**Kick-off: palletizing robot for heavy cartons**

Packing halls that ship heavy cartons still stack them by hand, or buy a six-axis robot that costs more than the job is worth. We'll build them a floor-mounted, four-axis palletizing robot arm with its own carton clamp. Plan for 120 a year.

**What it must do**
- Carry 130 kg of product, on top of the clamp's own mass.
- Clamp cartons 400 to 480 mm across and keep them level throughout.
- Move the load at least 1,150 mm in and out and 1,800 mm up and down. The bottom layer stands 300 mm above the floor.
- Swing through at least 270 degrees, and turn the carton as far.
- Run 1,500 cycles an hour, with a 90 degree swing between conveyor and pallet.
- Return to the same place within 1 mm.
- Hold the carton, and hold the arm up, if current or air fails.

**What it must fit**
- Foot within 1,100 x 1,000 mm, bolted to a concrete floor. Pallets stand close by.
- Under 1,100 kg with the clamp, so that the customer's forklift can place it.
- Supply: 220 V three-phase, 4.5 kW, and air at 0.5 MPa. The control cabinet stands apart and is a separate project.
- Tool flange to ISO 9409-1-125-6-M10, because customers own other grippers.
- Indoors, in a fenced cell, with paper dust in the air.

**Cost**
Works cost under 18,000 euros, clamp included and cabinet excluded.

**Our shop**
We are a steel fabrication and machining shop. There is no money for dies or moulds at this volume, and we have no furnace to stress-relieve large weldments. Two fitters share one assembly bay.

The designer's answer:

**Where the weight of the motors goes**

I allow 48 kg for the clamp, so the arm carries 178 kg, or 1,746 N. A carton must clear the pedestal, so the load starts about 1.1 m from the turning axis. With the stroke asked for, it ends at 2.25 m or more.

An ordinary jointed arm would hold that with a reducer at the shoulder: 1,746 N x 2.25 m = 3.9 kN m before the arm's own weight, and the elbow needs another large unit. Both are costly. A column with a sliding beam avoids them, but when the beam is drawn in, 1,150 mm of it sticks out behind, where pallets stand.

I choose a pantograph. Two ball-screw carriages in a turning turret move the feet of two parallel arms, and the linkage magnifies their travel: six times for reach, five times for lift. Heavy motors stay near the axis, and a straight slide gives a straight move. A ratio of 4 would need 600 mm of lift carriage travel for the 1,800 mm, and so a taller turret. A ratio of 8 would put 7 x 1,746 N = 12.2 kN on the lift screw before the arms are counted. Six is the compromise.

The front arm is 1,250 mm, the rear arm 1,500, and the forearm 1,375 with a tail of 275. The reach carriage works over 217 mm, which gives 1,302 mm at the wrist. The lift carriage works over 400 mm, which gives 2,000. The tool axis runs from 1,099 to 2,401 mm from the turning axis.

A fifth motor could keep the carton level. Two rods and an elbow plate do it without one, which saves a servo and its mass at the wrist. The tool axis is 168 mm ahead of the wrist pivot, so the rods resist 1,746 N x 0.168 m = 293 N m. In the worst pose the arm's rod has a lever of only 61 mm, and so is pulled with 4.8 kN at rest. The load hangs about half a metre under the pivot, so fast moves may double that or turn it into a push. The rod's 30 x 3 tube, taken at the 1,250 mm between the eyes, buckles at about 31 kN.

**Four drives on 4.5 kW**

*Lift.* Load and clamp put 5 x 1,746 N = 8.7 kN on the screw. With the arms I estimate 14.4 kN in the worst pose, wrist low and drawn in. A 3 kW motor of 14.3 N m, a 90:22 belt and a screw of 20 mm lead give 14.3 x 90/22 x 2π/0.020 x 0.9 = 16.5 kN. The wrist then rises at 0.81 m/s. That already takes 14.4 kN x 0.163 m/s = 2.3 kW, and twice the speed would take the whole supply.

*Reach.* At full swing speed the load pulls outward: 178 kg x (1.32 rad/s)² x 2.4 m x 6 = 4.5 kN at the carriage, plus the arms' share. The 2 kW motor, 36:22 belt and 12 mm lead give 7.4 kN.

*Base.* I estimate 1,550 kg m² for turret, arms, load and drive at full reach. A 2 kW motor through 2:1 of belt and a 119:1 cycloidal reducer turns at 76 degrees a second. The amplifier is limited to the reducer's 2,940 N m, which gives 1.9 rad/s², so a loaded 90 degree swing takes 1.9 s. The reducer has no output bearing; a preloaded slewing ring 560 mm across takes the tilting load.

*Wrist.* A 400 W motor on a 105:1 reducer gives 109 N m. Carton and clamp have about 9 kg m², so that is 12 rad/s².

If the base overruns, it must lose ½ x 1,550 x 1.32² = 1,350 J. If the motor still drives, 2,940 N m over 32 mm of crush at 365 mm radius adds 260 J. One-shot crush buffers of 1,700 J meet it at 167 degrees, two degrees past the working range. That leaves too little for an estimated inertia and a heavier clamp, so they must be sized again.

**Keeping rails straight without a furnace**

A welded turret would pull its rail seats out of line, and we can't relieve it. So deck, walls, beam and bulkhead are S355 plates, each machined flat by itself, then screwed together; dowels tie beam and bulkhead to the walls. Each wall's rail seats, foot and front edge are cut in one set-up. The lift screw can pull 33 kN at the motor's peak, and four 10 mm dowels share it at 105 MPa. Their holes are reamed through wall and cross member together. Shims at the rail blocks and screw bearings take up what remains.

The pedestal is welded plate, and its ring seat is faced afterwards. The arms are 160 mm wide hollow section, 4 mm thick, with 12 mm cheeks whose eyes are reamed in line after welding. The forearm is a welded box of 3 mm sheet, about 220 mm deep at the elbow. There the load bends it with 1,746 N x 1.375 m = 2.4 kN m, or under 30 MPa with the hub's holes deducted. The elbow pivot is loaded most with the arm high and out, where the forearm rises at 10 degrees and the two arms stand 47 degrees apart: 6 x 1,746 N x cos 10° / sin 47° = 14 kN from load and clamp, and about 16 kN once the levelling rods' pull is added. It has two sealed 6208 bearings and a 40 mm pin of 42CrMo4.

Pins, bushes and caps are turned. Covers are bent 1.5 mm sheet. The wrist bracket wraps round motor, reducer and four pivot bosses, which would be a poor weldment, so it is the one casting. Sand-cast A356 needs only a pattern and a core box. It asks for 1.2 degrees of draft, a 14 mm wall, and 5 mm of stock under the floor for facing.

Motors, reducers, screws, rails, belts, bearings and cylinders are bought.

**A carton that must not fall**

Each jaw is pulled in by a 63 mm cylinder with 1,400 N. Friction alone would need a coefficient of 1,275 / (2 x 1,400) = 0.46, which I don't trust on cardboard, so five hooks a jaw swing under the base. Their tips sweep about 40 mm below it, though, so at pick-up and set-down the jaws' grip alone holds the carton for a moment. The jaws need stronger cylinders and rod locks, sized to hold twice the load at the friction we measure on cartons, and slides and paddles to match; a crush test must show that the cardboard bears the grip. A rocker and two links keep the jaws central. They span 350 to 550 mm.

If air fails, sprung rod locks hold the jaws and a sprung end lock holds each hook cylinder. A jaw's share is 638 N at a mean 65 mm from the hook shaft; over the cylinder's 52 mm lever that is 800 N, against the lock's 860. This margin is thin, and a base that sags onto the hooks' tips, 97 mm out, would need 1,190 N. Each hook cylinder needs a lock for twice that, 2,400 N, and so probably a bigger bore and a heavier clamp.

If current fails, brakes grip on three motors. The lift screw has its own 60 N m brake in case the belt breaks, against 14.4 kN x 0.020/2π x 0.9 = 41 N m.

**Cables and assembly**

Eleven cables and an air hose hang in a slack bight in the pedestal, rise through a 50 mm tube on the turning axis and are clamped to the turret. The arm's cable and hose unplug at the bulkhead and follow the levelling rods in a 28 mm conduit.

The fitters build the turret on a trestle, open from below, with belts laid in before the shelf closes over them. It goes onto the pedestal and is bolted from inside. Then come base and lift motors, reach slide, arms, wrist, clamp and covers. Base and lift belts are tensioned from above the shelf. At 120 a year, the two fitters have about two working days a robot; the first builds must show whether that is enough.

**Against the brief**

- **130 kg:** missed with the 63 mm jaw cylinders, whose bare grip at pick-up and set-down needs a friction that I don't trust. Cylinders, rod locks, slides and paddles have to be worked out from the friction measured on cartons and the crush test. The arm is to be tested: by estimate the worst pose takes 87% of the lift motor's rating, and more with a heavier clamp.
- **Cartons 400 to 480 mm:** met, 350 to 550.
- **Level:** met by the linkage, whose rods are as long as their arms, 1,250 and 1,375 mm. At 4.8 kN the arm's rod stretches 0.11 mm, or 0.1 degrees at its 61 mm lever; the flange is set with the rod ends.
- **Strokes:** met, 1,302 and 2,000 mm. The lowest carton base is about 175 mm above the floor.
- **270 degrees:** met, 330 at base and wrist.
- **1,500 cycles an hour:** missed. That leaves 2.4 s. The loaded swing alone takes 1.9 s at full reach, and even at constant top speed the swings out and back take 2.4 s. At full reach, 1.9 s out and at least 1.2 s back allow under 1,200 an hour, before lifting and gripping. The base reducer also bears 2,940 N m for 1.4 s of each loaded swing but is rated at 1,176, so its mean load and the motor's heat have to be worked out. A full cycle must be timed; will the buyer take that rate, or pay for more robots on the line?
- **1 mm:** to be tested.
- **Holding on failure:** missed with the 860 N hook locks, which a sagging base can force, and with the present jaws, whose bare grip must hold the carton if the failure comes while the hooks are open; with stronger locks and jaws, to be tested, the hook locks first. The arm stays up: the screw's brake has 60 N m against 41. The wrist has no brake, so at a stop its amplifier slows it before the safety relay cuts the torque.
- **Foot:** met, 900 x 880 mm, and 980 over the zero marks. Eight M20 anchors bolt it down; their hold in the concrete is still to be calculated.
- **Mass:** specified at 930 kg, as the pieces add up. The first robot must be weighed, and stronger jaws and hook locks will add to it, but 170 kg are left to the limit.
- **Supply:** missed for a moment in each swing, and to be tested. The motors add up to 7.4 kW, and the base motor alone peaks at 2,940 N m x 1.32 rad/s / 0.8 = 4.9 kW. The amplifiers must be held to 4.5 kW together, which costs pace, or the buyer asked for more. The cylinders are sized for 0.5 MPa.
- **Flange:** met, six M10 threads on 125 mm round an 80 mm recess.
- **Dust:** to be tested. The turret's arm slot is open, so the ball and roller bearings are sealed, even those at the screws' far ends, and slides have wipers.
- **Cost:** not costed; bought parts and our hours must be priced before release. Levelling rods, screws in place of large arm reducers, and parts without dies serve it.

Two kinds of crash damage remain. An inward overrun near the top of the lift bends the cover's slot edge, which needs cutting lower. After a hit on a base buffer, the buffer is renewed and the elbow bearings are inspected.

**Hooks and jaws too weak to release**

The model that follows still has the 860 N hook locks, the 63 mm jaw cylinders and the 1,700 J crush buffers. All three hold up its release. So does the rate, until the buyer has agreed to a lower one or to more robots, and so does the supply, until the amplifiers are held to 4.5 kW or the buyer has granted more.

design.py (build123d, millimetres) builds the pieces and their assembly, and ends with product, the parts list, where each made piece names the folder of its shop programs. Its other words: bodies: what moves as one, the first standing still; joins: how the copies of a body hold; joints: a tree, each at 0 in the pose drawn; stops: copies that meet at the end of a range; loops: pins that close a linkage; couples: gears, screws, belts and cables; followers: pushed along until they touch; cables: drawn only; order: each copy with the way it comes from, and how far; show: about six seconds of the product at work; stands: false if it is held, hung or bolted down; mounted: what a wall, door or bench holds; yearly: how many are made in a year; spec: the ratings, loads, sizes and flows of such a product; drives: what moves each axis; tools: tool points with their payload; tolerances: datums, sizes and fits that matter, by piece. Part 1 of 5:

FILE: design.py
"""Four-axis palletizing robot, 130 kg: a pantograph arm worked by two ball-screw carriages in a turning turret, with a carton clamp."""
import math
from collections import defaultdict
from contextlib import contextmanager

from build123d import *


X, Y, Z = Vector(1, 0, 0), Vector(0, 1, 0), Vector(0, 0, 1)
SIDES = (1, -1)  # left (+y) and right
CUT = Mode.SUBTRACT
PITCH = {3: 0.5, 4: 0.7, 5: 0.8, 6: 1, 8: 1.25, 10: 1.5, 12: 1.75, 16: 2}
TAP_DRILL = {3: 2.5, 4: 3.3, 5: 4.2, 6: 5, 8: 6.8, 10: 8.5, 12: 10.2, 16: 14}
CLEAR = {3: 3.4, 4: 4.5, 5: 5.5, 6: 6.6, 8: 9, 10: 11, 12: 13.5, 16: 17.5}
HEAD_ROOM = {4: 7.5, 5: 9.5, 6: 11, 8: 14, 10: 18, 12: 20, 16: 26}
DRILL_POINT = 140
LEAD_IN = 0.5
PRESS, DOWEL_PRESS = 0.04, 0.03  # what a pivot bearing's seat is under its ring (smaller bearings get less), and a hole under its dowel
PILOT_PLAY, SHIM, NIP = 0.04, 1, 0.04  # shims are stocked from 0.5 to 1.5 in steps of 0.05, and picked to suit the gap as gauged; one that clamps a bearing is a nip thinner
KEYS = {14: (5, 2), 19: (6, 2.5), 22: (6, 2.5), 24: (8, 3), 28: (8, 3)}  # DIN 6885: a shaft's key, and how far it stands out

# Pantograph. A: rear foot, B: front foot, C: elbow, D: forearm's tail, E: lower link's rear end, W: wrist pivot
RATIO = 6
FRONT_ARM, FOREARM = 1250, 1375
LINK, REAR_ARM = FOREARM / (RATIO - 1), FRONT_ARM * RATIO / (RATIO - 1)
LIFT_X, REACH_Z = -215, 1610  # the lines that the two feet run on
LIFT_TRAVEL, REACH_TRAVEL = (1344, 1764), (-27, 196)  # from buffer to buffer: 2100 mm and 1340 mm at the wrist; at the end of the buffers' stroke, the hooks are 35 mm above the floor
LIFT_OVERRUN, REACH_OVERRUN = 10, 3  # of each carriage, from the end of its work to its buffer
LIFT_AT, REACH_AT, BASE_AT, WRIST_AT = 1595, 136, -6, -100
TURN_RANGE, TURN_STOP = 165, 167  # the controller's range, and where the base meets its buffers
ARM_ROD_PIN, FOREARM_ROD_PIN = Vector(-100, 132, 100), Vector(145, 99, 145)  # from the pivots that the rods run beside
A, B = Vector(LIFT_X, 0, LIFT_AT), Vector(REACH_AT, 0, REACH_Z)
W = A + (B - A) * RATIO
SPAN = W - B
RISE = math.atan2(SPAN.Z, SPAN.X) + math.acos((FRONT_ARM**2 + SPAN.length**2 - FOREARM**2) / (2 * FRONT_ARM * SPAN.length))
UP_ARM = Vector(math.cos(RISE), 0, math.sin(RISE))
C, D, E = B + UP_ARM * FRONT_ARM, A + UP_ARM * REAR_ARM, A + UP_ARM * (REAR_ARM - FRONT_ARM)
DOWN_ARM = (W - C).normalized()

# Pedestal
FLOOR_X, FLOOR_Y, FLOOR_T, FLOOR_CORNER = 450, 440, 12, 60
ANCHOR_X, ANCHOR_Y, ANCHOR_IN, ANCHOR_SLOT = 295, 240, 45, 22
PED_X, PED_Y, PED_CORNER, PED_H = 340, 325, 80, 1000
SKIRT_H, SKIRT_T, SKIRT_HOLE, SKIRT_HOLE_Z, MITRE = 56, 12, 104, 974, 22.5
SKIRT_Z = PED_H - SKIRT_H
TOP_T, SEAT_T, SEAT_BORE = 12, 24, 400
CORNER_SCREW, CORNER_SCREW_IN = 35, 34  # two screws at each corner of the top plate blank the threads of its lifting eyes
FLOOR_WINDOW, TOP_WINDOWS, TOP_WINDOW_D = (-150, 300, -280, 280, 40), (294, 6), 96
PANEL_T, PANEL_Z, PANEL_GAP, PANEL_SCREW_IN = 1.5, (52, 942), 1.5, 20
PANEL_MID_SCREWS, PANEL_EDGE_SCREWS = (80, 915), (72, 490, 908)
INLET_W, INLET_Z = 380, (178, 312)
SHELL_T, SHELL_WING, SHELL_WINDOW, END_RAIL_H = 5, 60, (400, 130, 830), 97
MARK_ROOT, MARK_OUT, MARK_W, MARK_NOSE, MARK_T = (250, 10), 150, 170, 80, 4
INLET_X, INLET_T, SOCKET_Y, SOCKET_Z, SOCKET_HOLES = -255, 4, (-85, 85), 245, (65, 16)  # a bulkhead housing of size 24B is fixed on 130 x 32

# Base axis. The deck pilots slewing ring and reducer in seats of one set-up; within its seat's play, the ring is dialled true to the reducer before it is tightened.
# The hub's two pilots alone centre the turret. Diamond pins clock the fixed halves of ring and reducer, and the grip of their bolts holds them.
# The ring alone sets the turret's height: the shim under the hub is gauged to it, so the reducer bears no thrust.
RING_OD, RING_RACE, RING_ID, RING_OUTER_H, RING_PLAY, GEAR_PLAY = 560, 480, 400, 48, 0.14, 0.1
RING_OUTER_BOLTS, RING_INNER_BOLTS = (525, 24), (436, 16)
FACED, FACED_D, RING_SUNK, DECK_Z, DECK_T = 1, RING_OD + 2, 3, 1098, 16
HUB_Z, RING_TOP, DECK_TOP = PED_H - FACED, DECK_Z + RING_SUNK, DECK_Z + DECK_T
SEAT_Z = HUB_Z + SEAT_T
BASE_GEAR, GEAR_FLANGE, GEAR_BODY, GEAR_OUT, GEAR_IN, GEAR_BORE = 119, (250, 18), 210, 170, 80, 60
GEAR_TORQUE = (1176, 2940)  # the reducer's N m: rated, and at starts and stops
GEAR_BOLTS, GEAR_OUT_BOLTS, GEAR_IN_BOLTS, GEAR_PILOT = (230, 12), (136, 8), (70, 6), (100, 4)
HUB_H, HUB_PILOT, BASE_DOWEL, KEY_HOLE = 42, (80, 8), 12, 22
HUB_DOWELS, RING_DOWELS = [[way * s * bolts[0] / 2 for s in SIDES] for way, bolts in ((Y, GEAR_OUT_BOLTS), (X, RING_INNER_BOLTS))]
HUB_PIN, RING_PIN, SEAT_DOWEL = HUB_DOWELS[0], *RING_DOWELS  # reducer and ring each come with two holes, and either takes the pin
DIAMOND_HEAD, DIAMOND_LAND, DIAMOND_WAIST, DIAMOND_LEAD, DIAMOND_SHANK, DIAMOND_GAP = (11.8, 10), 2, 9, 1, 16, 1
RING_SHANK_L, HUB_SHANK_L = [(t - DIAMOND_GAP) / 2 for t in (SEAT_T, HUB_H - SHIM)]  # two pins stand back to back in one hole, and are shut in by the faces on either side
KEY_HOLES = [Y * s * RING_OUTER_BOLTS[0] / 2 for s in SIDES]  # each of the ring's outer screws can be turned over one of these, and reached from inside the pedestal
TUBE_OD, TUBE_ID, TUBE_COLLAR, WHEEL_PILOT = 56, 50, (66, 8), 3
SWITCH_R, SWITCH_ANGLE, HOME_ANGLE, CAM, CAM_IN, CAM_HOLES = 315, 214, 48, (156, 25, 24), 5, 15
PLUNGER_Z, PLUNGER_TIP, PLUNGER_STROKE, PLUNGER_PRESSED, STAND_T, STAND_PLAY = 17, 28, 6, 3, 4, 6
CRUSH_BUFFER_D, CRUSH_BUFFER_H, CRUSH_BUFFER_NOSE = 50, 50, 5  # a crush buffer stops the loaded turret unbraked at full speed and reach, and is then renewed
STOP_R, STOP_ANGLE, STOP_BUFFER_H = 365, 32, 38
STOP_BLOCK_R, STOP_BLOCK_H, STOP_HEEL_L, STOP_ROOT_R = (305, 325, 395), STOP_BUFFER_H + CRUSH_BUFFER_D / 2, 90, 11  # the radii of the heel's two faces and of the wedge's end
FINGER_W, FINGER_T, FINGER_DROP, FINGER_FOOT, FINGER_ROOT_R, FINGER_SCREW, FINGER_SUNK = 30, 40, 80, (112, 32), 9, 38, 16
BUNDLE_R, BUNDLE_CLAMP_H, BUNDLE_CLAMP_Y = 16.5, 15, 58

# Turret frame: plates that are machined flat and bolted, so that no weld pulls the rails' seats
DECK_X, DECK_Y = (-452, 330), 290
RAIL_Y, WALL_IN, WALL_T, WALL_SEAT_W = 225, 224, 15, 21
WALL_REAR, WALL_FRONT, WALL_FOOT, WALL_LOW, WALL_TOP, WALL_OVERHANG = -456, 360, DECK_TOP - FACED, 1545, 2022, 7
WALL_WINDOWS, WALL_SILL, WALL_SCREWS = ((-245, -115), (-60, 120), (160, 320)), 1243, (-425, -365, -245, -185, 185, 245, 305)
SHELF_X, SHELF_Z, SHELF_T = (-513, 411), 1208, 8  # shelf and walls shut two belts in
POSTS, POST_D, POST_BORE = [(x, s * y) for x, y in ((-280, 190), (-125, 180), (150, 130), (310, 130)) for s in SIDES], 22, 10
REACH_PLATE_T, REACH_PLATE_LOW, REACH_PLATE_SCREWS = 19, 1216, (1245, 1400, 1520)
REAR_T, REAR_Z, REAR_SCREWS, REAR_WINDOW = 16, (1275, 1580, 1680), (1298, 1475, 1655), (179, 1320, 1525)
THRUST_BEAM_T, THRUST_BEAM_W, THRUST_BEAM_Z, BEAM_END_SCREW, BEAM_END_DOWEL = 40, (84, 110), 1249, 12, 32
BULKHEAD_T, BULKHEAD_Z, BULKHEAD_SCREWS, BULKHEAD_DOWELS, FRAME_DOWEL = 20, (1215, 1300, 1430, 1495), (1262, 1325, 1385), (1232, 1413), 10
BULKHEAD_POST, BULKHEAD_HOLE = (97, 140), (145, 1300, 54)
LIFT_RAIL_X, LIFT_RAIL_L, REACH_RAIL_Z, REACH_RAIL_L = -295, 690, 1500, 520
LIFT_BLOCKS, REACH_BLOCKS, BLOCK_STEP = 46, -5, 57  # the middle of each pair of blocks, from its pivot
LIFT_MID, REACH_MID = sum(LIFT_TRAVEL) / 2 + LIFT_BLOCKS, 82.5  # the middles of the rails; the reach rails' rear screws go in past the lift carriage
RAIL_35 = dict(w=34, h=29, pitch=80, m=8, sunk=12, high=55, wide=70, long=112, holes=(50, 50))  # profile rail of size 35, narrow block
RAIL_20 = dict(w=20, h=17.5, pitch=60, m=5, sunk=8.5, high=30, wide=44, long=92, holes=(50, 32))  # profile rail of size 20, long narrow block
CHEEK_IN, CHANNEL_DEEP, BRIDGE_T = 150, 5, 30  # each pair of blocks, ground on both sides, lies in a channel of its cheek, whose shoulders take the carriage's moment
CHANNEL_Y = RAIL_Y - RAIL_35["high"] - SHIM
CHEEK_OUT = CHANNEL_Y + CHANNEL_DEEP
REACH_BRIDGE_HEAD_Y = CHANNEL_Y - 11
CHEEK_T, CHEEK_MID = CHEEK_OUT - CHEEK_IN, (CHEEK_OUT + CHEEK_IN) / 2
BUFFER_D, BUFFER_H, BUFFER_NOSE, BUFFER_FACE, BUFFER_Y, REAR_BUFFER = 40, 38, 3, 35, 155, (119, 1470)  # rails and nuts have room for their 16 mm of stroke
LIFT_SCREW_X, LIFT_TAIL_Z, REACH_SCREW_Z = -376, 1874, 1458
REACH_TAIL_X = REACH_TRAVEL[0] - BRIDGE_T / 2 - BUFFER_H
NUT_FLANGE, NUT_FLATS = (114, 18), 82
LIFT_BRIDGE_Z, LIFT_BRIDGE_X = 43, (-211, -105)  # from A
REACH_HEEL, REACH_TONGUE = -110, 26  # the reach cheeks' rear edge, from B, and how far their bridge hangs under them
TAIL_W, TAIL_T, TAIL_H, TAIL_BOLT, TAIL_LEDGE = 150, 20, 57, 58, 12
REAR_X, BULKHEAD_X = LIFT_SCREW_X - TAIL_H - SHIM - REAR_T / 2, REACH_TAIL_X - BULKHEAD_T / 2
DOG, DOG_RAMP, DOG_HOLES, SWITCH_HOLES, LIFT_SWITCH_PAST, REACH_SWITCH_PAST = (40, 30, 60), (8, 4), 7, 10, 21, 19
TOOLING_HOLES = [(-380, 1170), (300, 1170), (-400, 1820), (-160, 1440), (140, 1420)]  # hold the walls while they are milled
LUG_Y, LUG_Z, LUG_W, LUG_SCREWS = CHEEK_IN, 1977, 25, (1988, 2011)  # the arm's rod and its conduit swing past the left lug
FLOOR_EARTH, SHELF_EARTH = Vector(-200, -30, FLOOR_T), Vector(48, 72, SHELF_Z)

# Motors, belts (HTD 8M) and ball screws
BELT_PITCH, BELT_BACK, PULLEY_AT, PULLEY_L, PULLEY_FLANGE = 8, 2.6, 20, 38, (3, 2)
# shoulder: of the shaft, from the motor's face; stack: the iron's share of the length
BASE_MOTOR = dict(square=100, long=200, spigot=95, bolts=115, m=8, shaft=19, flange=12, shoulder=PULLEY_AT, stack=0.45)
SLIDE_MOTOR = dict(square=130, long=225, spigot=110, bolts=145, m=8, shaft=22, flange=12, shoulder=PULLEY_AT, stack=0.45)
LIFT_MOTOR = dict(SLIDE_MOTOR, long=235, shaft=24, shoulder=PULLEY_AT - SHELF_T, stack=0.6)
WRIST_MOTOR = dict(square=60, long=100, spigot=50, bolts=70, m=4, shaft=14, flange=7, shoulder=4, stack=0.45)
SLIDE_TORQUE, LIFT_TORQUE, SLIDE_PEAK = 9.55, 14.3, 28.6  # N m: the two motors' ratings, and the peak to which both slides' amplifiers are limited
BASE_TEETH, LIFT_TEETH, REACH_TEETH = (24, 48), (22, 90), (22, 36)  # no 8M belt runs on fewer than 22
BASE_MOTOR_AT, LIFT_MOTOR_AT = Vector(235.5, 0, SHELF_Z), Vector(30, -144, SHELF_Z)
REACH_MOTOR_AT = Vector(WALL_FRONT, -140, 1289)
LIFT_SCREW_AT, REACH_SCREW_AT = Vector(LIFT_SCREW_X, 0, THRUST_BEAM_Z), Vector(WALL_FRONT, 0, REACH_SCREW_Z)
WHEEL_Z = SHELF_Z - PULLEY_AT - PULLEY_L
BRAKE_D, BRAKE_H, BRAKE_FLANGE, BRAKE_HUB, BRAKE_MOUTH, BRAKE_SCREW = 126, 47, (150, 8), (44, 40), 48, 60
BRAKE_FLOAT, BRAKE_SCREW_HOLE = 2, 11  # the brake floats in the deck until it is tightened, and so takes the screw's line
TAPER_BUSH, TAPER_SCREW, TAPER_SCREW_PITCH = (57.15, 51.8), (9.5, 16), 1.59  # taper bush 1615: its two ends, and its 3/8 inch set screws
B7307, B7206 = (35, 80, 21), (30, 62, 16)  # bore, outside, width
# thrust: the fixed bearings; housing: its body, flange, bolt circle and lip; lock: the lock nut; end, shoulder, hubs: the keyed end, where it starts, and what sits on it
LIFT_SCREW = dict(d=50, lead=20, nut=75, nut_l=120, bolts=93, thrust=B7307, housing=(96, 134, 116, 70), lock=(52, 16),
                  end=28, shoulder=THRUST_BEAM_Z - SHELF_Z + PULLEY_AT, hubs=PULLEY_L + BRAKE_HUB[1], tail=LIFT_TAIL_Z - THRUST_BEAM_Z)
REACH_SCREW = dict(d=45, lead=12, nut=70, nut_l=100, bolts=90, thrust=B7206, housing=(76, 112, 94, 54), lock=(45, 14), end=22, shoulder=PULLEY_AT, hubs=PULLEY_L, tail=WALL_FRONT - REACH_TAIL_X)
HOUSING_FLANGE_T, HOUSING_LIP_T = 14, 6
BELT_PLAY, NUT_PLATE, NUT_PLATE_BORE, HOLD_X = 8, (172, 126, 8), 76, 74
MOTOR_PLATE, MOTOR_PLATE_HOLES, MOTOR_PLATE_PLAY, MOTOR_WINDOW = (200, 144, 8), (88, 50), 0.5, (140, 136)
FENCE_Y, FENCE_Z, FENCE_H, FENCE_T = (-212, 54), (1220, 1518), 48, 3
JUNCTION, JUNCTION_AT, BOARD, BOARD_HOLES = (150, 110, 70), Vector(40, 160, SHELF_Z), (110, 76, 1.6), (50, 33)

# Turret covers: the inner faces of the sheet, as (x, z)
COVER_T, COVER_RIM_Y, COVER_FACE_Y, COVER_FOOT_Y = 1.5, 301, 347, 255
RIM = dict(e=(333, DECK_Z), d=(434, 1213), c=(434, 1538), b=(-56, 2028), a=(-433, 2028), h=(-521, 1764), g=(-521, 1182), f=(-455, DECK_Z))
FACE = dict(d=(334, 1294), c=(334, 1472), b=(-152, 1958), a=(-370, 1958), h=(-448, 1724), g=(-448, 1294))
SLOT_NARROW, SLOT_WIDE, SLOT_FRONT_Z, SLOT_STEP_Z, SLOT_REAR_Z = 120, 175, 1515, 1680, 1846
SEAM_Y, SEAM_SCREW, STRIP_W, STRIP_T = 50, 12, 44, 5
FRONT_SEAM_SCREWS, REAR_SEAM_SCREWS, TAB_SCREWS, TAB_L = (1234, 1488), (1225, 1740), (1145, 1812), 28
COVER_SCREWS, COVER_SCREW_Y = (-400, -200, 170, 300), 272
VENT_X, VENT_TOP, VENT_SLOT, VENT_PITCH, VENT_COUNT = 40, 16, (120, 6), (130, 12), (2, 11)

# Arms
ARM_W, ARM_WALL, ARM_CHEEK = 160, 4, 12
ARM_OUT = ARM_W / 2 + ARM_CHEEK
FRONT_DEPTH, FRONT_TUBE, REAR_DEPTH, REAR_TUBE = 160, (200, 1050), 180, (610, 1295)
FRONT_FOOT, FRONT_HEAD, REAR_FOOT, REAR_HEAD = (255, 350), (315, 415), (715, 795), (235, 280)  # where each cheek's bevel starts and ends
BEVEL_LAND, REAR_FOOT_R = 4, 60
FORE_W, FORE_T = 140, 3
FORE_LINE = [(-335, -57), (-335, 55), (-90, 168), (1395, 83), (1435, 20), (1435, -30), (1410, -57)]  # from the elbow, toward the wrist
PIN_D, PIN_PLAY, HUB_D, HUB_L, EYE_D, SPACER_BORE, FOOT_BUSH_D, FOOT_SPACER = 40, 0.02, 95, 150, 50, 41, 56, (57, 51)
BUSH_BORE = PIN_D + PRESS  # a pressed bush closes by 0.03, and then leaves its pin 0.03 of play
B6208, B6205, ELBOW_BEARING, YOKE_BEARING = (40, 80, 18), (25, 52, 15), (30, 62, 48), (20, 42, 25)  # bore, outside, width
YOKE_RING_W, YOKE_BALL, YOKE_LIP, YOKE_GAP = 16, 35.5, 37, 4  # spherical plain bearing GE20 FW to ISO 12240-1
SHOULDER_BORE = 73
LINK_R, LINK_T, LINK_Y = 62, 8, 60
WAIST_D, WAIST_L, WAIST_BORE, SEAL_ROOM = 60, 52, 52, 3  # the lower link's rear hub
CAP, END_CAP, WASHER = (85, 14), (56, 8), (38, 4)
KEEPER_AT, KEEPER, KEEPER_SCREW = 38, (22, 102, 6), 42  # a bar across the arm keeps each dark cap from turning
KEEPER_HOLES = [Vector(KEEPER_AT, s * KEEPER_SCREW) for s in SIDES]
ELBOW_IN, ELBOW_STEP, ELBOW_OUT, ELBOW_HUB_R, ELBOW_EAR_R, ELBOW_FLANK_R = 117, 150, 173, 80, 30, 500
ELBOW_COVER, ELBOW_BOLTS = (120, 11), (104, 8)
ELBOW_BOSS, ELBOW_LIP, ELBOW_SLEEVE = (80, 7), 54, 42
ROD_D, ROD_WALL, ROD_EYE, ROD_BALL, ROD_PLUG_AT, ROD_COLLAR = 30, 3, 42, 21, 45, 12  # M16 rod ends to ISO 12240-4
ROD_TUBE = FRONT_ARM - 2 * (ROD_PLUG_AT + ROD_COLLAR)
ROD_GAP = ELBOW_STEP - ARM_ROD_PIN.Y - ROD_BALL / 2
SHOULDER_SCREWS = {16: dict(head=24, high=11, key=8, m=12, thread=18), 10: dict(head=16, high=7, key=5, m=8, thread=13)}  # ISO 7379
ROD_BOLT, ROD_BOLT_SEAT, ROD_SPACER_D = 16, (26, 2), 21
ROD_BUSH_D, ROD_BUSH_COLLAR = 30, (36, 3)
CONDUIT_D, CLAMP_SPAN, POST_HOLDER_Y, POST_HOLDER_Z = 28, 48, 126, 1370

# Wrist, from W
WRIST_X, WRIST_Y, WRIST_WALL, WRIST_FLOOR, WRIST_FLOOR_T, DRAFT = 168, 108, 14, -72, 18, 1.2
WRIST_NOSE_Z, WRIST_PAD_Z, WRIST_SENSOR_R, WRIST_STOCK, CAST_FILLET = 45, -25, 89, 5, 3
WRIST_GEAR, WRIST_GEAR_FLANGE, WRIST_GEAR_BODY, WRIST_GEAR_BOLTS, WRIST_OUT_BOLTS = 105, (160, 12), 124, (144, 12), (62, 6)
WRIST_MOTOR_Z, WRIST_OUT_Z, FLANGE_Z, FLANGE_D, FLANGE_BOLTS = -30, -102, -126, 160, (125, 6)  # ISO 9409-1-125-6-M10
FLANGE_T, FLANGE_PILOT, FLANGE_DOWEL, CENTRING_D, CENTRING_H = 12, (80, 9), 10, 40, 6
WRIST_EARTH, WRIST_HOLDER_AT = Vector(100, 82, WRIST_FLOOR), Vector(100, WRIST_Y, 112)
YOKE_IN, YOKE_OUT, YOKE_T, YOKE_L, YOKE_LUG, YOKE_CORNER = 58, 82, 36, 152, 26, 10
YOKE_BALL_Y = YOKE_OUT + YOKE_GAP
YOKE_END = YOKE_BALL_Y + YOKE_BEARING[2]

# Carton clamp, from the wrist's axis at the height of W; x is the way that it closes
GRIP_PLATE, CROSS, CROSS_L, CROSS_X, BEAM, BEAM_L, BEAM_Y, BEAM_BORE = (260, 210, 12), 40, 330, 110, 60, 1000, 135, 16
CROSS_Z = FLANGE_Z - GRIP_PLATE[2]
BEAM_Z = CROSS_Z - CROSS
SLIDE_Z = BEAM_Z - BEAM
SADDLE_Z = SLIDE_Z - RAIL_20["high"]
CYLINDER_SCREW_Y, PLATE_SCREW_Y, CRUSH_BUSH, CRUSH_FLANGE = 28, 80, 12, (18, 2)
CRUSH_NIP = 0.4  # a crush bush is this much shorter than its profile, so that its flange clamps the lowest bar as extruded
PADDLE_X, PADDLE_T, PADDLE_W, PADDLE_EAR, PADDLE_LOW = 237, 8, 300, 188, -623
SADDLE_W, SADDLE_T, CLAMP_TRAVEL, GRIP_RAIL_L = 80, 12, (-60, 40), 200  # for cartons of 360 to 540
FACING_T, FACING_Z = 2, (-360, PADDLE_LOW + 3)  # rubber on the paddles' inner faces
PADDLE_OUT = PADDLE_X + PADDLE_T
SADDLE_X = PADDLE_OUT + SADDLE_W / 2
GRIP_RAIL_X = SADDLE_X + sum(CLAMP_TRAVEL) / 2
ROCKER_R, ROCKER_T, ROCKER_PIN, ROCKER_BUSH, ROCKER_BAR = 70, 10, 16, (20, 30), (30, 12)  # a rocker and two links keep the jaws central
JAW_LINK, JAW_LINK_T, JAW_PIN, JAW_BUSH, JAW_PIN_AT = 275, 8, 10, (14, 10), Vector(SADDLE_X, 62, SADDLE_Z)
GUSSET, GUSSET_Y, GUSSET_SIDE_SCREWS, GUSSET_TOP_SCREWS = (68, 98, 15), (-135, -48, 48, 135), (-302, -348), (30, 52)
HOOK_AT, HOOK_Y, HOOK_T, HOOK_DROP, HOOK_TOE, HOOK_SHAFT = Vector(267, 0, -595), (-155, -107, 107, 155), 10, 130, 97, 20
JOURNAL_D, JOURNAL_Y, JOURNAL_W, JOURNAL_SCREW, JOURNAL_SUNK = 16, 170, 18, 20, 8.5
LEVER_PIN = Vector(60, 0, 0).rotate(Axis.Y, 25)
CLEVIS_PIN, CLEVIS_SCREWS, CLEVIS_H, HOOK_BORE, HOOK_STROKE = Vector(290, 0, -305), (-293, -317), 46, 40, 80  # swings the hooks 87 degrees, clear of the carton's base
LEVER_HOLE, CLEVIS_SLOT, CLEVIS_BASE = 8.1, 16.2, 18
END_LOCK, ROD_LOCK = (16, 20), (70, 24)  # the spring locks on the heads of the hooks' and the jaws' cylinders
VALVE_BOX, VALVE_BOX_AT, TIE_T = (100, 130, 95), Vector(445, -34, SLIDE_Z), 6


# ---- Features

def level(z):
    return Plane.XY.offset(z)


def side(y):
    """Drawn as (x, z); thickness runs toward -y."""
    return Plane((0, y, 0), x_dir=X, z_dir=-Y)


def across(x):
    """Drawn as (y, z); thickness runs toward +x."""
    return Plane((x, 0, 0), x_dir=Y, z_dir=X)


def at(point, z=Z, x=None):
    z = Vector(z).normalized()
    return Plane(point, x_dir=x or (X if abs(z.X) < 0.9 else Y).cross(z).cross(-z), z_dir=z).location


def polar(r, degrees, z=0):
    return Vector(r * math.cos(math.radians(degrees)), r * math.sin(math.radians(degrees)), z)


def toward(a, b, distance):
    return a + (b - a).normalized() * distance


def circle_of(pattern, z=0):
    """The holes of a (diameter, count) bolt circle, half a step off the x axis."""
    return [polar(pattern[0] / 2, (k + 0.5) * 360 / pattern[1], z) for k in range(pattern[1])]


def four(x, y, z=0):
    return [Vector(i * x, j * y, z) for i in SIDES for j in SIDES]


def on(place, points):
    return [(place * Pos(p)).position for p in points]


def way_of(place, direction):
    return (place * Pos(direction)).position - place.position


def outline(points):
    """A closed outline; a third number rounds that corner."""
    with BuildSketch() as sketch:
        Polygon(*[tuple(p)[:2] for p in points], align=None)
        for p in points:
            if len(p) > 2:
                fillet(sketch.vertices().sort_by_distance((p[0], p[1], 0))[0], p[2])
    return sketch.sketch


def box_of(x0, x1, y0, y1, r=0):
    return [(x, y, r) if r else (x, y) for x, y in ((x0, y0), (x1, y0), (x1, y1), (x0, y1))]


def octagon(x, y, corner, inset=0):
    x, y, corner = x - inset, y - inset, corner - inset * (2 - math.sqrt(2))
    return [(x, corner - y), (x, y - corner), (x - corner, y), (corner - x, y), (-x, y - corner), (-x, corner - y), (corner - x, -y), (x - corner, -y)]


def slab(plane, shape, thickness, mode=Mode.ADD):
    extrude(plane * (outline(shape) if isinstance(shape, list) else shape), amount=thickness, dir=plane.z_dir, mode=mode)


def turned(profile, mode=Mode.ADD):
    """Revolves (diameter, z) points about z."""
    revolve(Plane.XZ * outline([(d / 2, z) for d, z in profile]), Axis.Z, mode=mode)


def sleeve(od, bore, z0, z1, edge=LEAD_IN):
    """The profile of a ring with its edges broken."""
    inner = [(bore + 2 * edge, z1), (bore, z1 - edge), (bore, z0 + edge), (bore + 2 * edge, z0)] if bore else [(0, z1), (0, z0)]
    return [(od - 2 * edge, z0), (od, z0 + edge), (od, z1 - edge), (od - 2 * edge, z1), *inner]


def boss(points, out, d, height):
    with Locations([at(p, out) for p in points]):
        Cylinder(d / 2, height, align=(Align.CENTER, Align.CENTER, Align.MIN))


def drill(points, out, d, depth):
    with Locations([at(p, out) for p in points]):
        Cylinder(d / 2, depth, align=(Align.CENTER, Align.CENTER, Align.MAX), mode=CUT)


def seat(points, out, d, depth):
    """A bored seat with its lead-in."""
    drill(points, out, d, depth)
    with Locations([at(p, out) for p in points]):
        Cone(d / 2, d / 2 + LEAD_IN, LEAD_IN, align=(Align.CENTER, Align.CENTER, Align.MAX), mode=CUT)


def sunk(points, out, m, depth, head=None):
    """Clearance holes, counterbored for socket screws."""
    drill(points, out, CLEAR[m], depth)
    drill(points, out, HEAD_ROOM[m], head or m + 1)


def drill_on(points, out, d, depth):
    """A blind hole that ends in its drill's point."""
    drill(points, out, d, depth)
    with Locations([at(Vector(p) - Vector(out).normalized() * depth, -Vector(out)) for p in points]):
        Cone(d / 2, 0, d / 2 / math.tan(math.radians(DRILL_POINT / 2)), align=(Align.CENTER, Align.CENTER, Align.MIN), mode=CUT)


def tap(points, out, m, depth):
    """Blind threads, drilled four pitches deeper."""
    drill(points, out, m, depth)
    drill_on(points, out, TAP_DRILL[m], depth + math.ceil(4 * PITCH[m]))


def ramped(long, high):
    """A cam's side view."""
    half, (run, rise) = long / 2, DOG_RAMP
    return [(-half, 0), (half, 0), (half, high - rise), (half - run, high), (run - half, high), (-half, high - rise)]


def slots(plane, points, width, play, angle, depth):
    with BuildSketch() as sketch:
        with Locations([tuple(p)[:2] for p in points]):
            SlotCenterToCenter(play, width, rotation=angle)
    slab(plane, sketch.sketch, depth, CUT)


def hull(*circles):
    """The outline round (x, y, r) circles, listed anticlockwise."""
    ends = []
    for a, b in zip(circles, circles[1:] + circles[:1]):
        run = Vector(b[0] - a[0], b[1] - a[1])
        out = math.degrees(math.atan2(run.Y, run.X) - math.acos((a[2] - b[2]) / run.length))
        ends += [tuple(Vector(c[0], c[1]) + polar(c[2], out))[:2] for c in (a, b)]
    with BuildSketch() as sketch:
        Polygon(*ends, align=None)
        for x, y, r in circles:
            if r:
                with Locations((x, y)):
                    Circle(r)
    return sketch.sketch


def waisted(r, *circles):
    """The same, with hollow flanks of radius r."""
    ends, hollows = [], []
    for a, b in zip(circles, circles[1:] + circles[:1]):
        run = Vector(b[0] - a[0], b[1] - a[1])
        out = math.degrees(math.atan2(run.Y, run.X) - math.acos(((a[2] + r)**2 + run.length**2 - (b[2] + r)**2) / (2 * (a[2] + r) * run.length)))
        hollows.append(Vector(a[0], a[1]) + polar(a[2] + r, out))
        ends += [tuple(toward(Vector(c[0], c[1]), hollows[-1], c[2]))[:2] for c in (a, b)]
    with BuildSketch() as sketch:
        with BuildLine():
            for k, c in enumerate(circles):
                RadiusArc(ends[2 * k - 1], ends[2 * k], -c[2])
                RadiusArc(ends[2 * k], ends[2 * k + 1], r)
        make_face()
    return sketch.sketch


def folded(facets, t, r):
    """Bent sheet from the corners of its inner faces. Each facet after the first starts with the edge that it is bent along."""
    facets = [[Vector(p) for p in f] for f in facets]
    mids = [sum(f, Vector()) / len(f) for f in facets]
    inside = sum(mids, Vector()) / len(mids)
    outs = [sum((a.cross(b) for a, b in zip(f, f[1:] + f[:1])), Vector()).normalized() for f in facets]
    outs = [n if n.dot(m - inside) > 0 else -n for n, m in zip(outs, mids)]
    for k in range(1, len(facets)):
        a, b = facets[k][:2]
        j = next(j for j in range(k) if all(abs((p - mids[j]).dot(outs[j])) < 1e-6 for p in (a, b)))
        edge, back = (b - a).normalized(), r * math.tan(math.radians(outs[j].get_angle(outs[k])) / 2)
        for i in (k, j):
            into = edge.cross(outs[i]) * math.copysign(back, edge.cross(outs[i]).dot(mids[i] - a))
            facets[i] = [p + into if (p - a).cross(edge).length < 1e-6 else p for p in facets[i]]
        centre, ways = a + into - outs[j] * r, (outs[j], (outs[j] + outs[k]).normalized(), outs[k])
        arcs = [Edge.make_three_point_arc(*[centre + n * radius for n in ways]) for radius in (r, r + t)]
        ends = [Edge.make_line(centre + n * r, centre + n * (r + t)) for n in (outs[j], outs[k])]
        extrude(Face(Wire(arcs + ends)), amount=(b - a).length, dir=edge)
    for f, n in zip(facets, outs):
        extrude(Face(Wire.make_polygon(f)), amount=t, dir=n)


def upright_strip(line, z0, z1):
    """The facets of a strip that stands on a line of (x, y) points."""
    return [[(*a, z0), (*a, z1), (*b, z1), (*b, z0)] for a, b in zip(line, line[1:])]


# ---- Pedestal

def anchors():
    return four(ANCHOR_X, FLOOR_Y - ANCHOR_IN) + four(FLOOR_X - ANCHOR_IN, ANCHOR_Y)


def make_floor_plate():
    with BuildPart() as part:
        slab(level(0), octagon(FLOOR_X, FLOOR_Y, FLOOR_CORNER), FLOOR_T)
        slab(level(0), box_of(*FLOOR_WINDOW), FLOOR_T, CUT)
        slots(level(0), four(ANCHOR_X, FLOOR_Y), ANCHOR_SLOT, 2 * ANCHOR_IN, 90, FLOOR_T)
        slots(level(0), four(FLOOR_X, ANCHOR_Y), ANCHOR_SLOT, 2 * ANCHOR_IN, 0, FLOOR_T)
        drill([FLOOR_EARTH], Z, 6, FLOOR_T)
    return part.part


def corner_point(i, j, along, z, inset=0):
    """On the pedestal's corner face (i, j), so far from its middle toward the side face."""
    out, run = Vector(i, j).normalized(), Vector(-i, j).normalized()
    return Vector(i * (PED_X - PED_CORNER / 2), j * (PED_Y - PED_CORNER / 2), z) - out * inset + run * along


CORNER_SCREWS = [corner_point(i, j, s * CORNER_SCREW, PED_H, CORNER_SCREW_IN) for i in SIDES for j in SIDES for s in SIDES]


def make_pedestal_shell():
    line = octagon(PED_X, PED_Y, PED_CORNER, PANEL_T + SHELL_T)[1:5]
    line = [(line[0][0], PED_Y - PED_CORNER - SHELL_WING), *line, (line[3][0], PED_Y - PED_CORNER - SHELL_WING)]
    wide, low, high = SHELL_WINDOW
    with BuildPart() as part:
        folded(upright_strip(line, FLOOR_T, SKIRT_Z), SHELL_T, 8)
        slab(side(PED_Y), box_of(-wide / 2, wide / 2, low, high, 25), 20, CUT)
        drill([(0, PED_Y, z) for z in PANEL_MID_SCREWS], Y, 5, 20)
        for i in SIDES:
            drill([corner_point(i, 1, s * PANEL_SCREW_IN, z) for s in SIDES for z in PANEL_EDGE_SCREWS], (i, 1, 0), 5, 20)
    return part.part


def make_end_rail():
    half = PED_Y - PED_CORNER - SHELL_WING
    with BuildPart() as part:
        slab(across(0), box_of(-half, half, 0, END_RAIL_H), -SHELL_T)
        drill([(0, 0, PANEL_MID_SCREWS[0] - FLOOR_T)], X, 5, SHELL_T)
    return part.part


def skirt(length, holes):
    back = SKIRT_T * math.tan(math.radians(MITRE))
    with BuildPart() as part:
        slab(level(0), [(-length / 2, 0), (length / 2, 0), (length / 2 - back, SKIRT_T), (back - length / 2, SKIRT_T)], SKIRT_H)
        if holes:
            drill([(s * SKIRT_HOLE, 0, SKIRT_HOLE_Z - SKIRT_Z) for s in SIDES], -Y, 12, SKIRT_T)
    return part.part


def make_side_skirt():
    return skirt(2 * (PED_X - PED_CORNER), True)


def make_end_skirt():
    return skirt(2 * (PED_Y - PED_CORNER), True)


def make_corner_skirt():
    return skirt(PED_CORNER * math.sqrt(2), False)


def switch_stand_places():
    """The limit switch stands in the dead zone; the home sensor sees the cam's edge when the base is at zero."""
    return [at(polar(r, a, PED_H), Z, polar(1, a)) for r, a in ((SWITCH_R + PLUNGER_Z, SWITCH_ANGLE), (SWITCH_R + 6, HOME_ANGLE))]


SWITCH_FEET = [Y * s * SWITCH_HOLES for s in SIDES]
STAND_FEET, STAND_HOLES = [Vector(22, s * 14, 0) for s in SIDES], [Vector(0, s * SWITCH_HOLES, 48) for s in SIDES]

def make_top_plate():
    with BuildPart() as part:
        slab(level(PED_H), octagon(PED_X, PED_Y, PED_CORNER, SKIRT_T), -TOP_T)
        drill([(0, 0, PED_H)], Z, FACED_D, FACED)
        seat([(0, 0, HUB_Z)], Z, HUB_PILOT[0], TOP_T)
        drill(circle_of(TOP_WINDOWS, PED_H), Z, TOP_WINDOW_D, TOP_T)
        drill(circle_of(GEAR_OUT_BOLTS, PED_H) + circle_of(RING_INNER_BOLTS, PED_H), Z, CLEAR[12], TOP_T)
        drill([p + Z * PED_H for p in (HUB_PIN, *RING_DOWELS)], Z, BASE_DOWEL, TOP_T)
        drill([p + Z * PED_H for p in KEY_HOLES], Z, KEY_HOLE, TOP_T)
        drill(CORNER_SCREWS, Z, 10, TOP_T)
        for place in switch_stand_places():
            drill(on(place, STAND_FEET), Z, 6, TOP_T)
            drill(on(place, [(-12, 42, 0)]), Z, 15, TOP_T)  # for the switch's lead
    return part.part


def make_seat_ring():
    with BuildPart() as part:
        boss([(0, 0, 0)], Z, RING_OD, SEAT_T)
        drill([(0, 0, SEAT_T)], Z, SEAT_BORE, SEAT_T)
        drill(circle_of(RING_INNER_BOLTS, SEAT_T), Z, CLEAR[12], SEAT_T)
        drill([SEAT_DOWEL], -Z, BASE_DOWEL - DOWEL_PRESS, SEAT_T)
        drill([RING_PIN], -Z, DIAMOND_SHANK - DOWEL_PRESS, SEAT_T)
        drill(KEY_HOLES, -Z, KEY_HOLE, SEAT_T)
    return part.part


def stop_faces():
    """Where the buffers stand on the stop block: square to the turret's finger as it comes round from either side."""
    return [Rot(0, 0, s * (180 - TURN_STOP)) * at((STOP_R, -s * (FINGER_W / 2 + CRUSH_BUFFER_H), STOP_BUFFER_H), s * Y) for s in SIDES]


def stop_half(x):
    """Half the stop block's thickness at a radius."""
    dead = math.radians(180 - TURN_STOP)
    return (x * math.sin(dead) - FINGER_W / 2 - CRUSH_BUFFER_H) / math.cos(dead)


def make_stop_block():
    """A wedge between the buffers, with a heel that spreads their blow over the top plate. It is welded all round, with fillets of 8."""
    near, neck, far = STOP_BLOCK_R
    flank = [(far, stop_half(far)), (neck, stop_half(neck), STOP_ROOT_R), (neck, STOP_HEEL_L / 2, 3), (near, STOP_HEEL_L / 2, 3)]
    with BuildPart() as part:
        slab(level(0), flank + [(p[0], -p[1], *p[2:]) for p in flank[::-1]], STOP_BLOCK_H)
        for place in stop_faces():
            tap([place.position], way_of(place, Z), 8, 14)
    return part.part


def panel_screws(end):
    """(points, way out) on the panel at +x (end) or +y."""
    corners = [(1, s) if end else (s, 1) for s in SIDES]
    rows = [([Vector(PED_X, 0, z) if end else Vector(0, PED_Y, z) for z in PANEL_MID_SCREWS], X if end else Y)]
    return rows + [([corner_point(i, j, PANEL_SCREW_IN * (-1 if end else 1), z) for z in PANEL_EDGE_SCREWS], Vector(i, j).normalized()) for i, j in corners]


def panel(end, inlet=False):
    corners = [(1, s) if end else (s, 1) for s in (-1, 1)]
    tips = [tuple(corner_point(i, j, PANEL_GAP * (-1 if end else 1), 0, PANEL_T))[:2] for i, j in corners]
    line = octagon(PED_X, PED_Y, PED_CORNER, PANEL_T)
    with BuildPart() as part:
        folded(upright_strip([tips[0], *(line[:2] if end else line[3:1:-1]), tips[1]], *PANEL_Z), PANEL_T, 2)
        for points, out in panel_screws(end):
            drill(points, out, CLEAR[5] + 1, 2 * PANEL_T)
        if inlet:
            slab(across(PED_X), box_of(-INLET_W / 2, INLET_W / 2, *INLET_Z, 4), -PANEL_T, CUT)
    return part.part


def make_side_panel():
    return panel(False)


def make_front_panel():
    return panel(True)


def make_rear_panel():
    return panel(True, inlet=True)


def make_mark_root():
    with BuildPart() as part:
        slab(across(0), box_of(-MARK_ROOT[0] / 2, MARK_ROOT[0] / 2, 0, SKIRT_H, 3), MARK_ROOT[1])
        drill([(0, s * SKIRT_HOLE, SKIRT_HOLE_Z - SKIRT_Z) for s in SIDES], -X, CLEAR[12], MARK_ROOT[1])
    return part.part


def make_mark_nose():
    """One half of the nose, from its middle; two are welded together"""
    x0, x1, z, n, w = MARK_ROOT[1], MARK_OUT - MARK_T, SKIRT_H / 2 - MARK_T, MARK_NOSE / 2, MARK_W / 2
    with BuildPart() as part:
        flank = [(x1, -n, z), (x1, n, z), (x1 - 25, n, z), (x0, w, z), (x0, -w, z), (x1 - 25, -n, z)]
        folded([flank, [*flank[:2], (x1, n, 0), (x1, -n, 0)]], MARK_T, 4)
    return part.part


def make_socket_plate():
    half, top = 170, SOCKET_Z + 60
    with BuildPart() as part:
        face = [(0, -half, FLOOR_T), (0, half, FLOOR_T), (0, half, top), (0, -half, top)]
        folded([face, *[[(0, y, FLOOR_T), (0, y, top), (25, y, top), (90, y, FLOOR_T)] for y in (-half, half)]], INLET_T, INLET_T)
        for y in SOCKET_Y:  # cut-outs for size 24B heavy-duty connectors
            slab(across(0), box_of(y - 56, y + 56, SOCKET_Z - 18, SOCKET_Z + 18, 3), -INLET_T, CUT)
            drill([(0, y + p.X, SOCKET_Z + p.Y) for p in four(*SOCKET_HOLES)], X, 4, INLET_T)
        drill([(0, 0, SOCKET_Z - 50)], X, 17, INLET_T)
    return part.part


def make_switch_stand():
    """Its slots set the switch to the cam, whatever the height of the slewing ring."""
    t = STAND_T
    with BuildPart() as part:
        folded([[(t, -24, t), (t, 24, t), (34, 24, t), (34, -24, t)], [(t, -24, t), (t, 24, t), (t, 24, 62), (t, -24, 62)]], t, t)
        drill(STAND_FEET, -Z, CLEAR[6], t)
        slots(across(0), [(p.Y, p.Z) for p in STAND_HOLES], CLEAR[4], STAND_PLAY, 90, t)
    return part.part


def make_torque_hub():
    """Piloted, and clocked by a diamond pin, in the top plate and in the reducer's slow shaft."""
    spigot, long = HUB_PILOT[0] - PILOT_PLAY, HUB_PILOT[1]
    with BuildPart() as part:
        turned([(TUBE_ID + 1, -long), (spigot - 2, -long), (spigot, 1 - long), (spigot, SHIM), (GEAR_OUT - 1, SHIM), (GEAR_OUT, SHIM + 0.5), (GEAR_OUT, HUB_H - 0.5), (GEAR_OUT - 1, HUB_H), (TUBE_ID, HUB_H), (TUBE_ID, 0.5 - long)])
        seat([Z * HUB_H], Z, GEAR_PILOT[0], GEAR_PILOT[1] + 0.2)
        drill([Z * HUB_H], Z, TUBE_COLLAR[0] + 0.3, GEAR_PILOT[1] + TUBE_COLLAR[1] + 0.2)
        drill(circle_of(GEAR_OUT_BOLTS, HUB_H), Z, CLEAR[12], HUB_H)
        drill([HUB_PIN], -Z, DIAMOND_SHANK - DOWEL_PRESS, HUB_H)
    return part.part


def make_hub_shim():
    """Under the torque hub: it makes the step from seat ring to hub the same as the step from slewing ring to reducer."""
    with BuildPart() as part:
        boss([(0, 0, 0)], Z, GEAR_OUT, SHIM)
        drill([(0, 0, 0)], -Z, HUB_PILOT[0] + 0.5, SHIM)
        drill(circle_of(GEAR_OUT_BOLTS) + HUB_DOWELS, -Z, CLEAR[12], SHIM)
    return part.part


def make_cable_tube():
    """Keeps the cables off the reducer's fast shaft. Its collar is shut in between the hub and the reducer."""
    (od, t), low, top = TUBE_COLLAR, HUB_H - GEAR_PILOT[1] - TUBE_COLLAR[1] - 0.2, SHELF_Z - HUB_Z - 3
    with BuildPart() as part:
        turned([(TUBE_ID + 1, low), (od - 1, low), (od, low + 0.5), (od, low + t), (TUBE_OD, low + t), (TUBE_OD, top - 0.5), (TUBE_OD - 1, top), (TUBE_ID + 2, top), (TUBE_ID, top - 1), (TUBE_ID, low + 0.5)])
    return part.part


# ---- Turret frame

# The cam opens the limit switch one degree past either end of the range, and holds it open through the buffer's stroke
CAM_PLACE = at(polar(SWITCH_R - CAM_IN, SWITCH_ANGLE - 180, DECK_Z), -Z, polar(1, SWITCH_ANGLE - 90))
FINGER_PLACE = at(polar(STOP_R, STOP_ANGLE + 180, DECK_Z), -Z, polar(1, STOP_ANGLE + 90))
CAM_SCREWS, FINGER_SCREWS = [[X * s * x for s in SIDES] for x in (CAM_HOLES, FINGER_SCREW)]
BRAKE_AT, BRAKE_SCREWS = Vector(LIFT_SCREW_X, 0, DECK_Z), four(BRAKE_SCREW, BRAKE_SCREW)


def wall_edge(hand, points):
    """(x, z) points in the middle of a wall's thickness."""
    return [Vector(x, hand * (WALL_IN + WALL_T / 2), z) for x, z in points]


def make_deck():
    with BuildPart() as part:
        slab(level(DECK_Z), box_of(*DECK_X, -DECK_Y, DECK_Y, 10), DECK_T)
        drill([(0, 0, DECK_Z)], -Z, RING_OD + RING_PLAY, RING_SUNK)
        seat([(0, 0, RING_TOP)], -Z, GEAR_BODY + GEAR_PLAY, DECK_T)
        drill(circle_of(GEAR_BOLTS, DECK_Z), -Z, 8, DECK_T)
        drill(circle_of(RING_OUTER_BOLTS, DECK_Z), -Z, 12, DECK_T)
        drill(on(FINGER_PLACE, FINGER_SCREWS), -Z, 16, DECK_T)
        drill([(x, s * COVER_SCREW_Y, DECK_Z) for x in COVER_SCREWS for s in SIDES], -Z, 6, DECK_T)
        drill(on(CAM_PLACE, CAM_SCREWS), -Z, 5, DECK_T)
        drill([BRAKE_AT], -Z, BRAKE_D + 2 * BRAKE_FLOAT, DECK_T)
        drill([BRAKE_AT + p for p in BRAKE_SCREWS] + [(x, y, DECK_Z) for x, y in POSTS], -Z, 8, DECK_T)
        for hand in SIDES:
            slab(level(WALL_FOOT), box_of(*DECK_X, hand * WALL_IN, hand * (WALL_IN + WALL_SEAT_W)), FACED, CUT)
            drill(wall_edge(hand, [(x, DECK_Z) for x in WALL_SCREWS]), -Z, CLEAR[8], DECK_T)
    return part.part


def make_stop_finger():
    """Short on a thick foot, to bear the 75 kN at which a buffer crushes. Its screws' heads are sunk to pass over the buffer."""
    (long, t), half = FINGER_FOOT, FINGER_W / 2
    flank = [(long / 2, 0), (long / 2, t, 3), (half, t, FINGER_ROOT_R), (half, FINGER_DROP, 3)]
    with BuildPart() as part:
        slab(side(FINGER_T / 2), flank + [(-p[0], *p[1:]) for p in flank[::-1]], FINGER_T)
        sunk([p + Z * t for p in FINGER_SCREWS], Z, 16, t, FINGER_SUNK)
    return part.part


def make_shelf_post():
    return ring(POST_D, POST_BORE, SHELF_Z - SHELF_T - DECK_TOP)


def rail_holes(length, size):
    count = int((length - 30) // size["pitch"]) + 1
    return [(k - (count - 1) / 2) * size["pitch"] for k in range(count)]


def rail_places(hand):
    """The lift rail and the reach rail on one wall: x along the rail, z away from the wall."""
    return at((LIFT_RAIL_X, hand * RAIL_Y, LIFT_MID), -hand * Y, Z), at((REACH_MID, hand * RAIL_Y, REACH_RAIL_Z), -hand * Y, X)


LIFT_DOG, REACH_DOG = Vector(-120, 0, LIFT_BLOCKS + BLOCK_STEP), Vector(REACH_BLOCKS + BLOCK_STEP, 0, -170)  # on the cheeks' edges, from A and B


def switch_places():
    """On the left wall: two home sensors, and four overtravel switches with x along their plungers. These open 4 mm (lift) and 2 mm (reach) past the end of work, and the dogs pass across them uncrushed."""
    x, z, back = LIFT_X + LIFT_DOG.X - DOG[1], REACH_Z + REACH_DOG.Z - DOG[1], PLUNGER_TIP - PLUNGER_PRESSED
    limits = [at((x - back, WALL_IN, end + LIFT_DOG.Z + s * (LIFT_SWITCH_PAST - LIFT_OVERRUN)), -Y, X) for s, end in zip((-1, 1), LIFT_TRAVEL)]
    limits += [at((end + REACH_DOG.X + s * (REACH_SWITCH_PAST - REACH_OVERRUN), WALL_IN, z - back), -Y, Z) for s, end in zip((-1, 1), REACH_TRAVEL)]
    return limits, [at((x + 10, WALL_IN, REACH_Z + LIFT_DOG.Z), -Y, Z), at((REACH_DOG.X, WALL_IN, z + DOG[1] / 2), -Y, X)]


# (x, z) of what goes through the walls into the ends of the three cross members
BEAM_END_SCREWS, BEAM_END_DOWELS = [[(LIFT_SCREW_X + s * x, THRUST_BEAM_Z - THRUST_BEAM_T / 2) for s in SIDES] for x in (BEAM_END_SCREW, BEAM_END_DOWEL)]
BULKHEAD_END_SCREWS, BULKHEAD_END_DOWELS = [[(BULKHEAD_X, z) for z in heights] for heights in (BULKHEAD_SCREWS, BULKHEAD_DOWELS)]
REAR_END_SCREWS = [(REAR_X, z) for z in REAR_SCREWS]
WALL_TIES, WALL_DOWELS, DOWEL_DEEP = {12: BEAM_END_SCREWS, 10: BULKHEAD_END_SCREWS, 8: REAR_END_SCREWS}, BEAM_END_DOWELS + BULKHEAD_END_DOWELS, 20


def on_wall(hand, points, y=WALL_IN):
    return [Vector(x, hand * y, z) for x, z in points]


def tie_ends(m, dowels=()):
    """The holes in both ends of a cross member. The dowels are tight here; a second reamer eases their holes in the wall, so that it draws off."""
    for hand in SIDES:
        tap(on_wall(hand, WALL_TIES[m]), hand * Y, m, 2 * m + 4)
        for p in on_wall(hand, dowels):
            drill([p], hand * Y, FRAME_DOWEL - DOWEL_PRESS, DOWEL_DEEP)
            drill_on([p], hand * Y, FRAME_DOWEL - 0.2, DOWEL_DEEP + 0.2)


def wall(hand):
    inner, front, (tail, nose) = side(hand * WALL_IN), LIFT_RAIL_X + 40, SHELF_X
    with BuildPart() as part:
        slab(inner, [(DECK_X[0] - WALL_OVERHANG, WALL_FOOT), (DECK_X[1] + WALL_OVERHANG, WALL_FOOT), (nose, SHELF_Z - 10), (nose, SHELF_Z), (WALL_FRONT, SHELF_Z, 6), (WALL_FRONT, WALL_LOW),
                     (-130, WALL_LOW, 40), (front, 1780), (front, WALL_TOP), (-370, WALL_TOP), (WALL_REAR, 1800), (WALL_REAR, SHELF_Z, 15), (tail, SHELF_Z), (tail, RIM["g"][1])], -hand * WALL_T)
        for window in WALL_WINDOWS:
            slab(inner, box_of(*window, WALL_SILL, 1358 if hand > 0 else 1400, 30), -hand * WALL_T, CUT)
        for p in circle_of(RING_OUTER_BOLTS):  # clear of the tips of the ring's screws
            if abs(p.Y - WALL_IN - WALL_T / 2) < WALL_T:
                slab(inner, box_of(p.X - 15, p.X + 15, WALL_FOOT - 10, WALL_FOOT + 11, 5), -hand * WALL_T, CUT)
        drill(on_wall(hand, [(LIFT_X, LIFT_AT)]), -hand * Y, 70, WALL_T)  # the rear foot's pin goes in here
        for place, length in zip(rail_places(hand), (LIFT_RAIL_L, REACH_RAIL_L)):
            half = RAIL_35["w"] / 2 + 0.05  # the seat's edges are the rail's shoulders
            slab(Plane(place), box_of(-length / 2 - 8, length / 2 + 8, -half, half, 6), RAIL_Y - WALL_IN, CUT)
            drill(on(place, [(x, 0, 0) for x in rail_holes(length, RAIL_35)]), -hand * Y, 8, WALL_T)
        for m, points in ((8, TOOLING_HOLES), (10, [(LIFT_RAIL_X, z) for z in LUG_SCREWS]), *WALL_TIES.items()):
            drill(on_wall(hand, points), -hand * Y, CLEAR[m], WALL_T)
        drill(on_wall(hand, WALL_DOWELS), -hand * Y, FRAME_DOWEL, WALL_T)
        tap(wall_edge(hand, [(WALL_FRONT, z) for z in REACH_PLATE_SCREWS]), X, 8, 20)
        tap(wall_edge(hand, [(x, WALL_FOOT) for x in WALL_SCREWS]), -Z, 8, 24)
        if hand > 0:
            for place in sum(switch_places(), []):
                drill(on(place, SWITCH_FEET), -Y, 4, WALL_T)
    return part.part


def make_left_wall():
    return wall(1)


def make_right_wall():
    return wall(-1)


def motor_seat(plane, t, centre, toward, motor, holds=()):
    """Slotted toward the driven pulley, to tension the belt."""
    centre, run = plane.to_local_coords(centre), plane.to_local_coords(toward) - plane.to_local_coords(centre)
    angle = math.degrees(math.atan2(run.Y, run.X))
    slots(plane, [centre], motor["spigot"] + 1, BELT_PLAY, angle, t)
    for p in circle_of((motor["bolts"], 4)):
        if motor is BASE_MOTOR:  # its screws are too near its spigot to leave a web
            slots(plane, [centre + p * 0.8], CLEAR[8] + BELT_PLAY, 0.4 * p.length, math.degrees(math.atan2(p.Y, p.X)), t)
        else:
            slots(plane, [centre + p], CLEAR[8], BELT_PLAY, angle, t)
    for p in holds:
        slots(plane, [centre + p], CLEAR[8], BELT_PLAY, angle, t)


JUNCTION_FEET, HOLD_SCREWS, BRAKE_LEAD_HOLES = four(JUNCTION[0] / 2 + 8, 35), [X * s * HOLD_X for s in SIDES], [Vector(-215, y, SHELF_Z) for y in (135, 155)]
MOTOR_PLATE_SCREWS = four(*MOTOR_PLATE_HOLES)


def make_shelf():
    under, run, (long, wide) = level(SHELF_Z - SHELF_T), LIFT_SCREW_AT - LIFT_MOTOR_AT, MOTOR_WINDOW
    with BuildPart() as part:
        slab(under, box_of(*SHELF_X, 1 - WALL_IN, WALL_IN - 1, 5), SHELF_T)
        drill([(0, 0, SHELF_Z)], Z, 92, SHELF_T)  # a new base belt goes in here, over the unplugged cables
        drill([(LIFT_SCREW_X, 0, SHELF_Z)], Z, 44, SHELF_T)
        drill(BRAKE_LEAD_HOLES, Z, 11, SHELF_T)  # pass the M8 plugs of the brake and its encoder, but no finger
        drill([(x, y, SHELF_Z) for x, y in POSTS], Z, CLEAR[8], SHELF_T)
        drill([JUNCTION_AT + p for p in JUNCTION_FEET] + [(0, s * BUNDLE_CLAMP_Y, SHELF_Z) for s in SIDES], Z, 5, SHELF_T)
        drill([SHELF_EARTH], Z, 6, SHELF_T)
        motor_seat(under, SHELF_T, BASE_MOTOR_AT, Z * SHELF_Z, BASE_MOTOR, HOLD_SCREWS)
        slab(Plane(LIFT_MOTOR_AT), box_of(-long / 2, long / 2, -wide / 2, wide / 2, 5), -SHELF_T, CUT)
        slots(under, [LIFT_MOTOR_AT + p for p in MOTOR_PLATE_SCREWS], CLEAR[8], BELT_PLAY, math.degrees(math.atan2(run.Y, run.X)), SHELF_T)
    return part.part


def make_nut_plate():
    """Under the shelf, for the base motor, so that its belt is tensioned from above."""
    long, wide, t = NUT_PLATE
    with BuildPart() as part:
        slab(level(0), box_of(-long / 2, long / 2, -wide / 2, wide / 2, 10), t)
        drill([Z * t], Z, NUT_PLATE_BORE, t)
        drill(circle_of((BASE_MOTOR["bolts"], 4)) + HOLD_SCREWS, -Z, 8, t)
    return part.part


def make_lift_motor_plate():
    """Carries the lift motor in the shelf's window, low enough for the reach carriage to pass over it. It slides under the shelf to tension the belt."""
    long, wide, t = MOTOR_PLATE
    with BuildPart() as part:
        slab(level(0), box_of(-long / 2, long / 2, -wide / 2, wide / 2, 10), t)
        drill([Z * t], Z, LIFT_MOTOR["spigot"] + MOTOR_PLATE_PLAY, t)
        drill(circle_of((LIFT_MOTOR["bolts"], 4)) + MOTOR_PLATE_SCREWS, -Z, 8, t)
    return part.part


def housing_screws(screw, z=0):
    return circle_of((screw["housing"][2], 4), z)
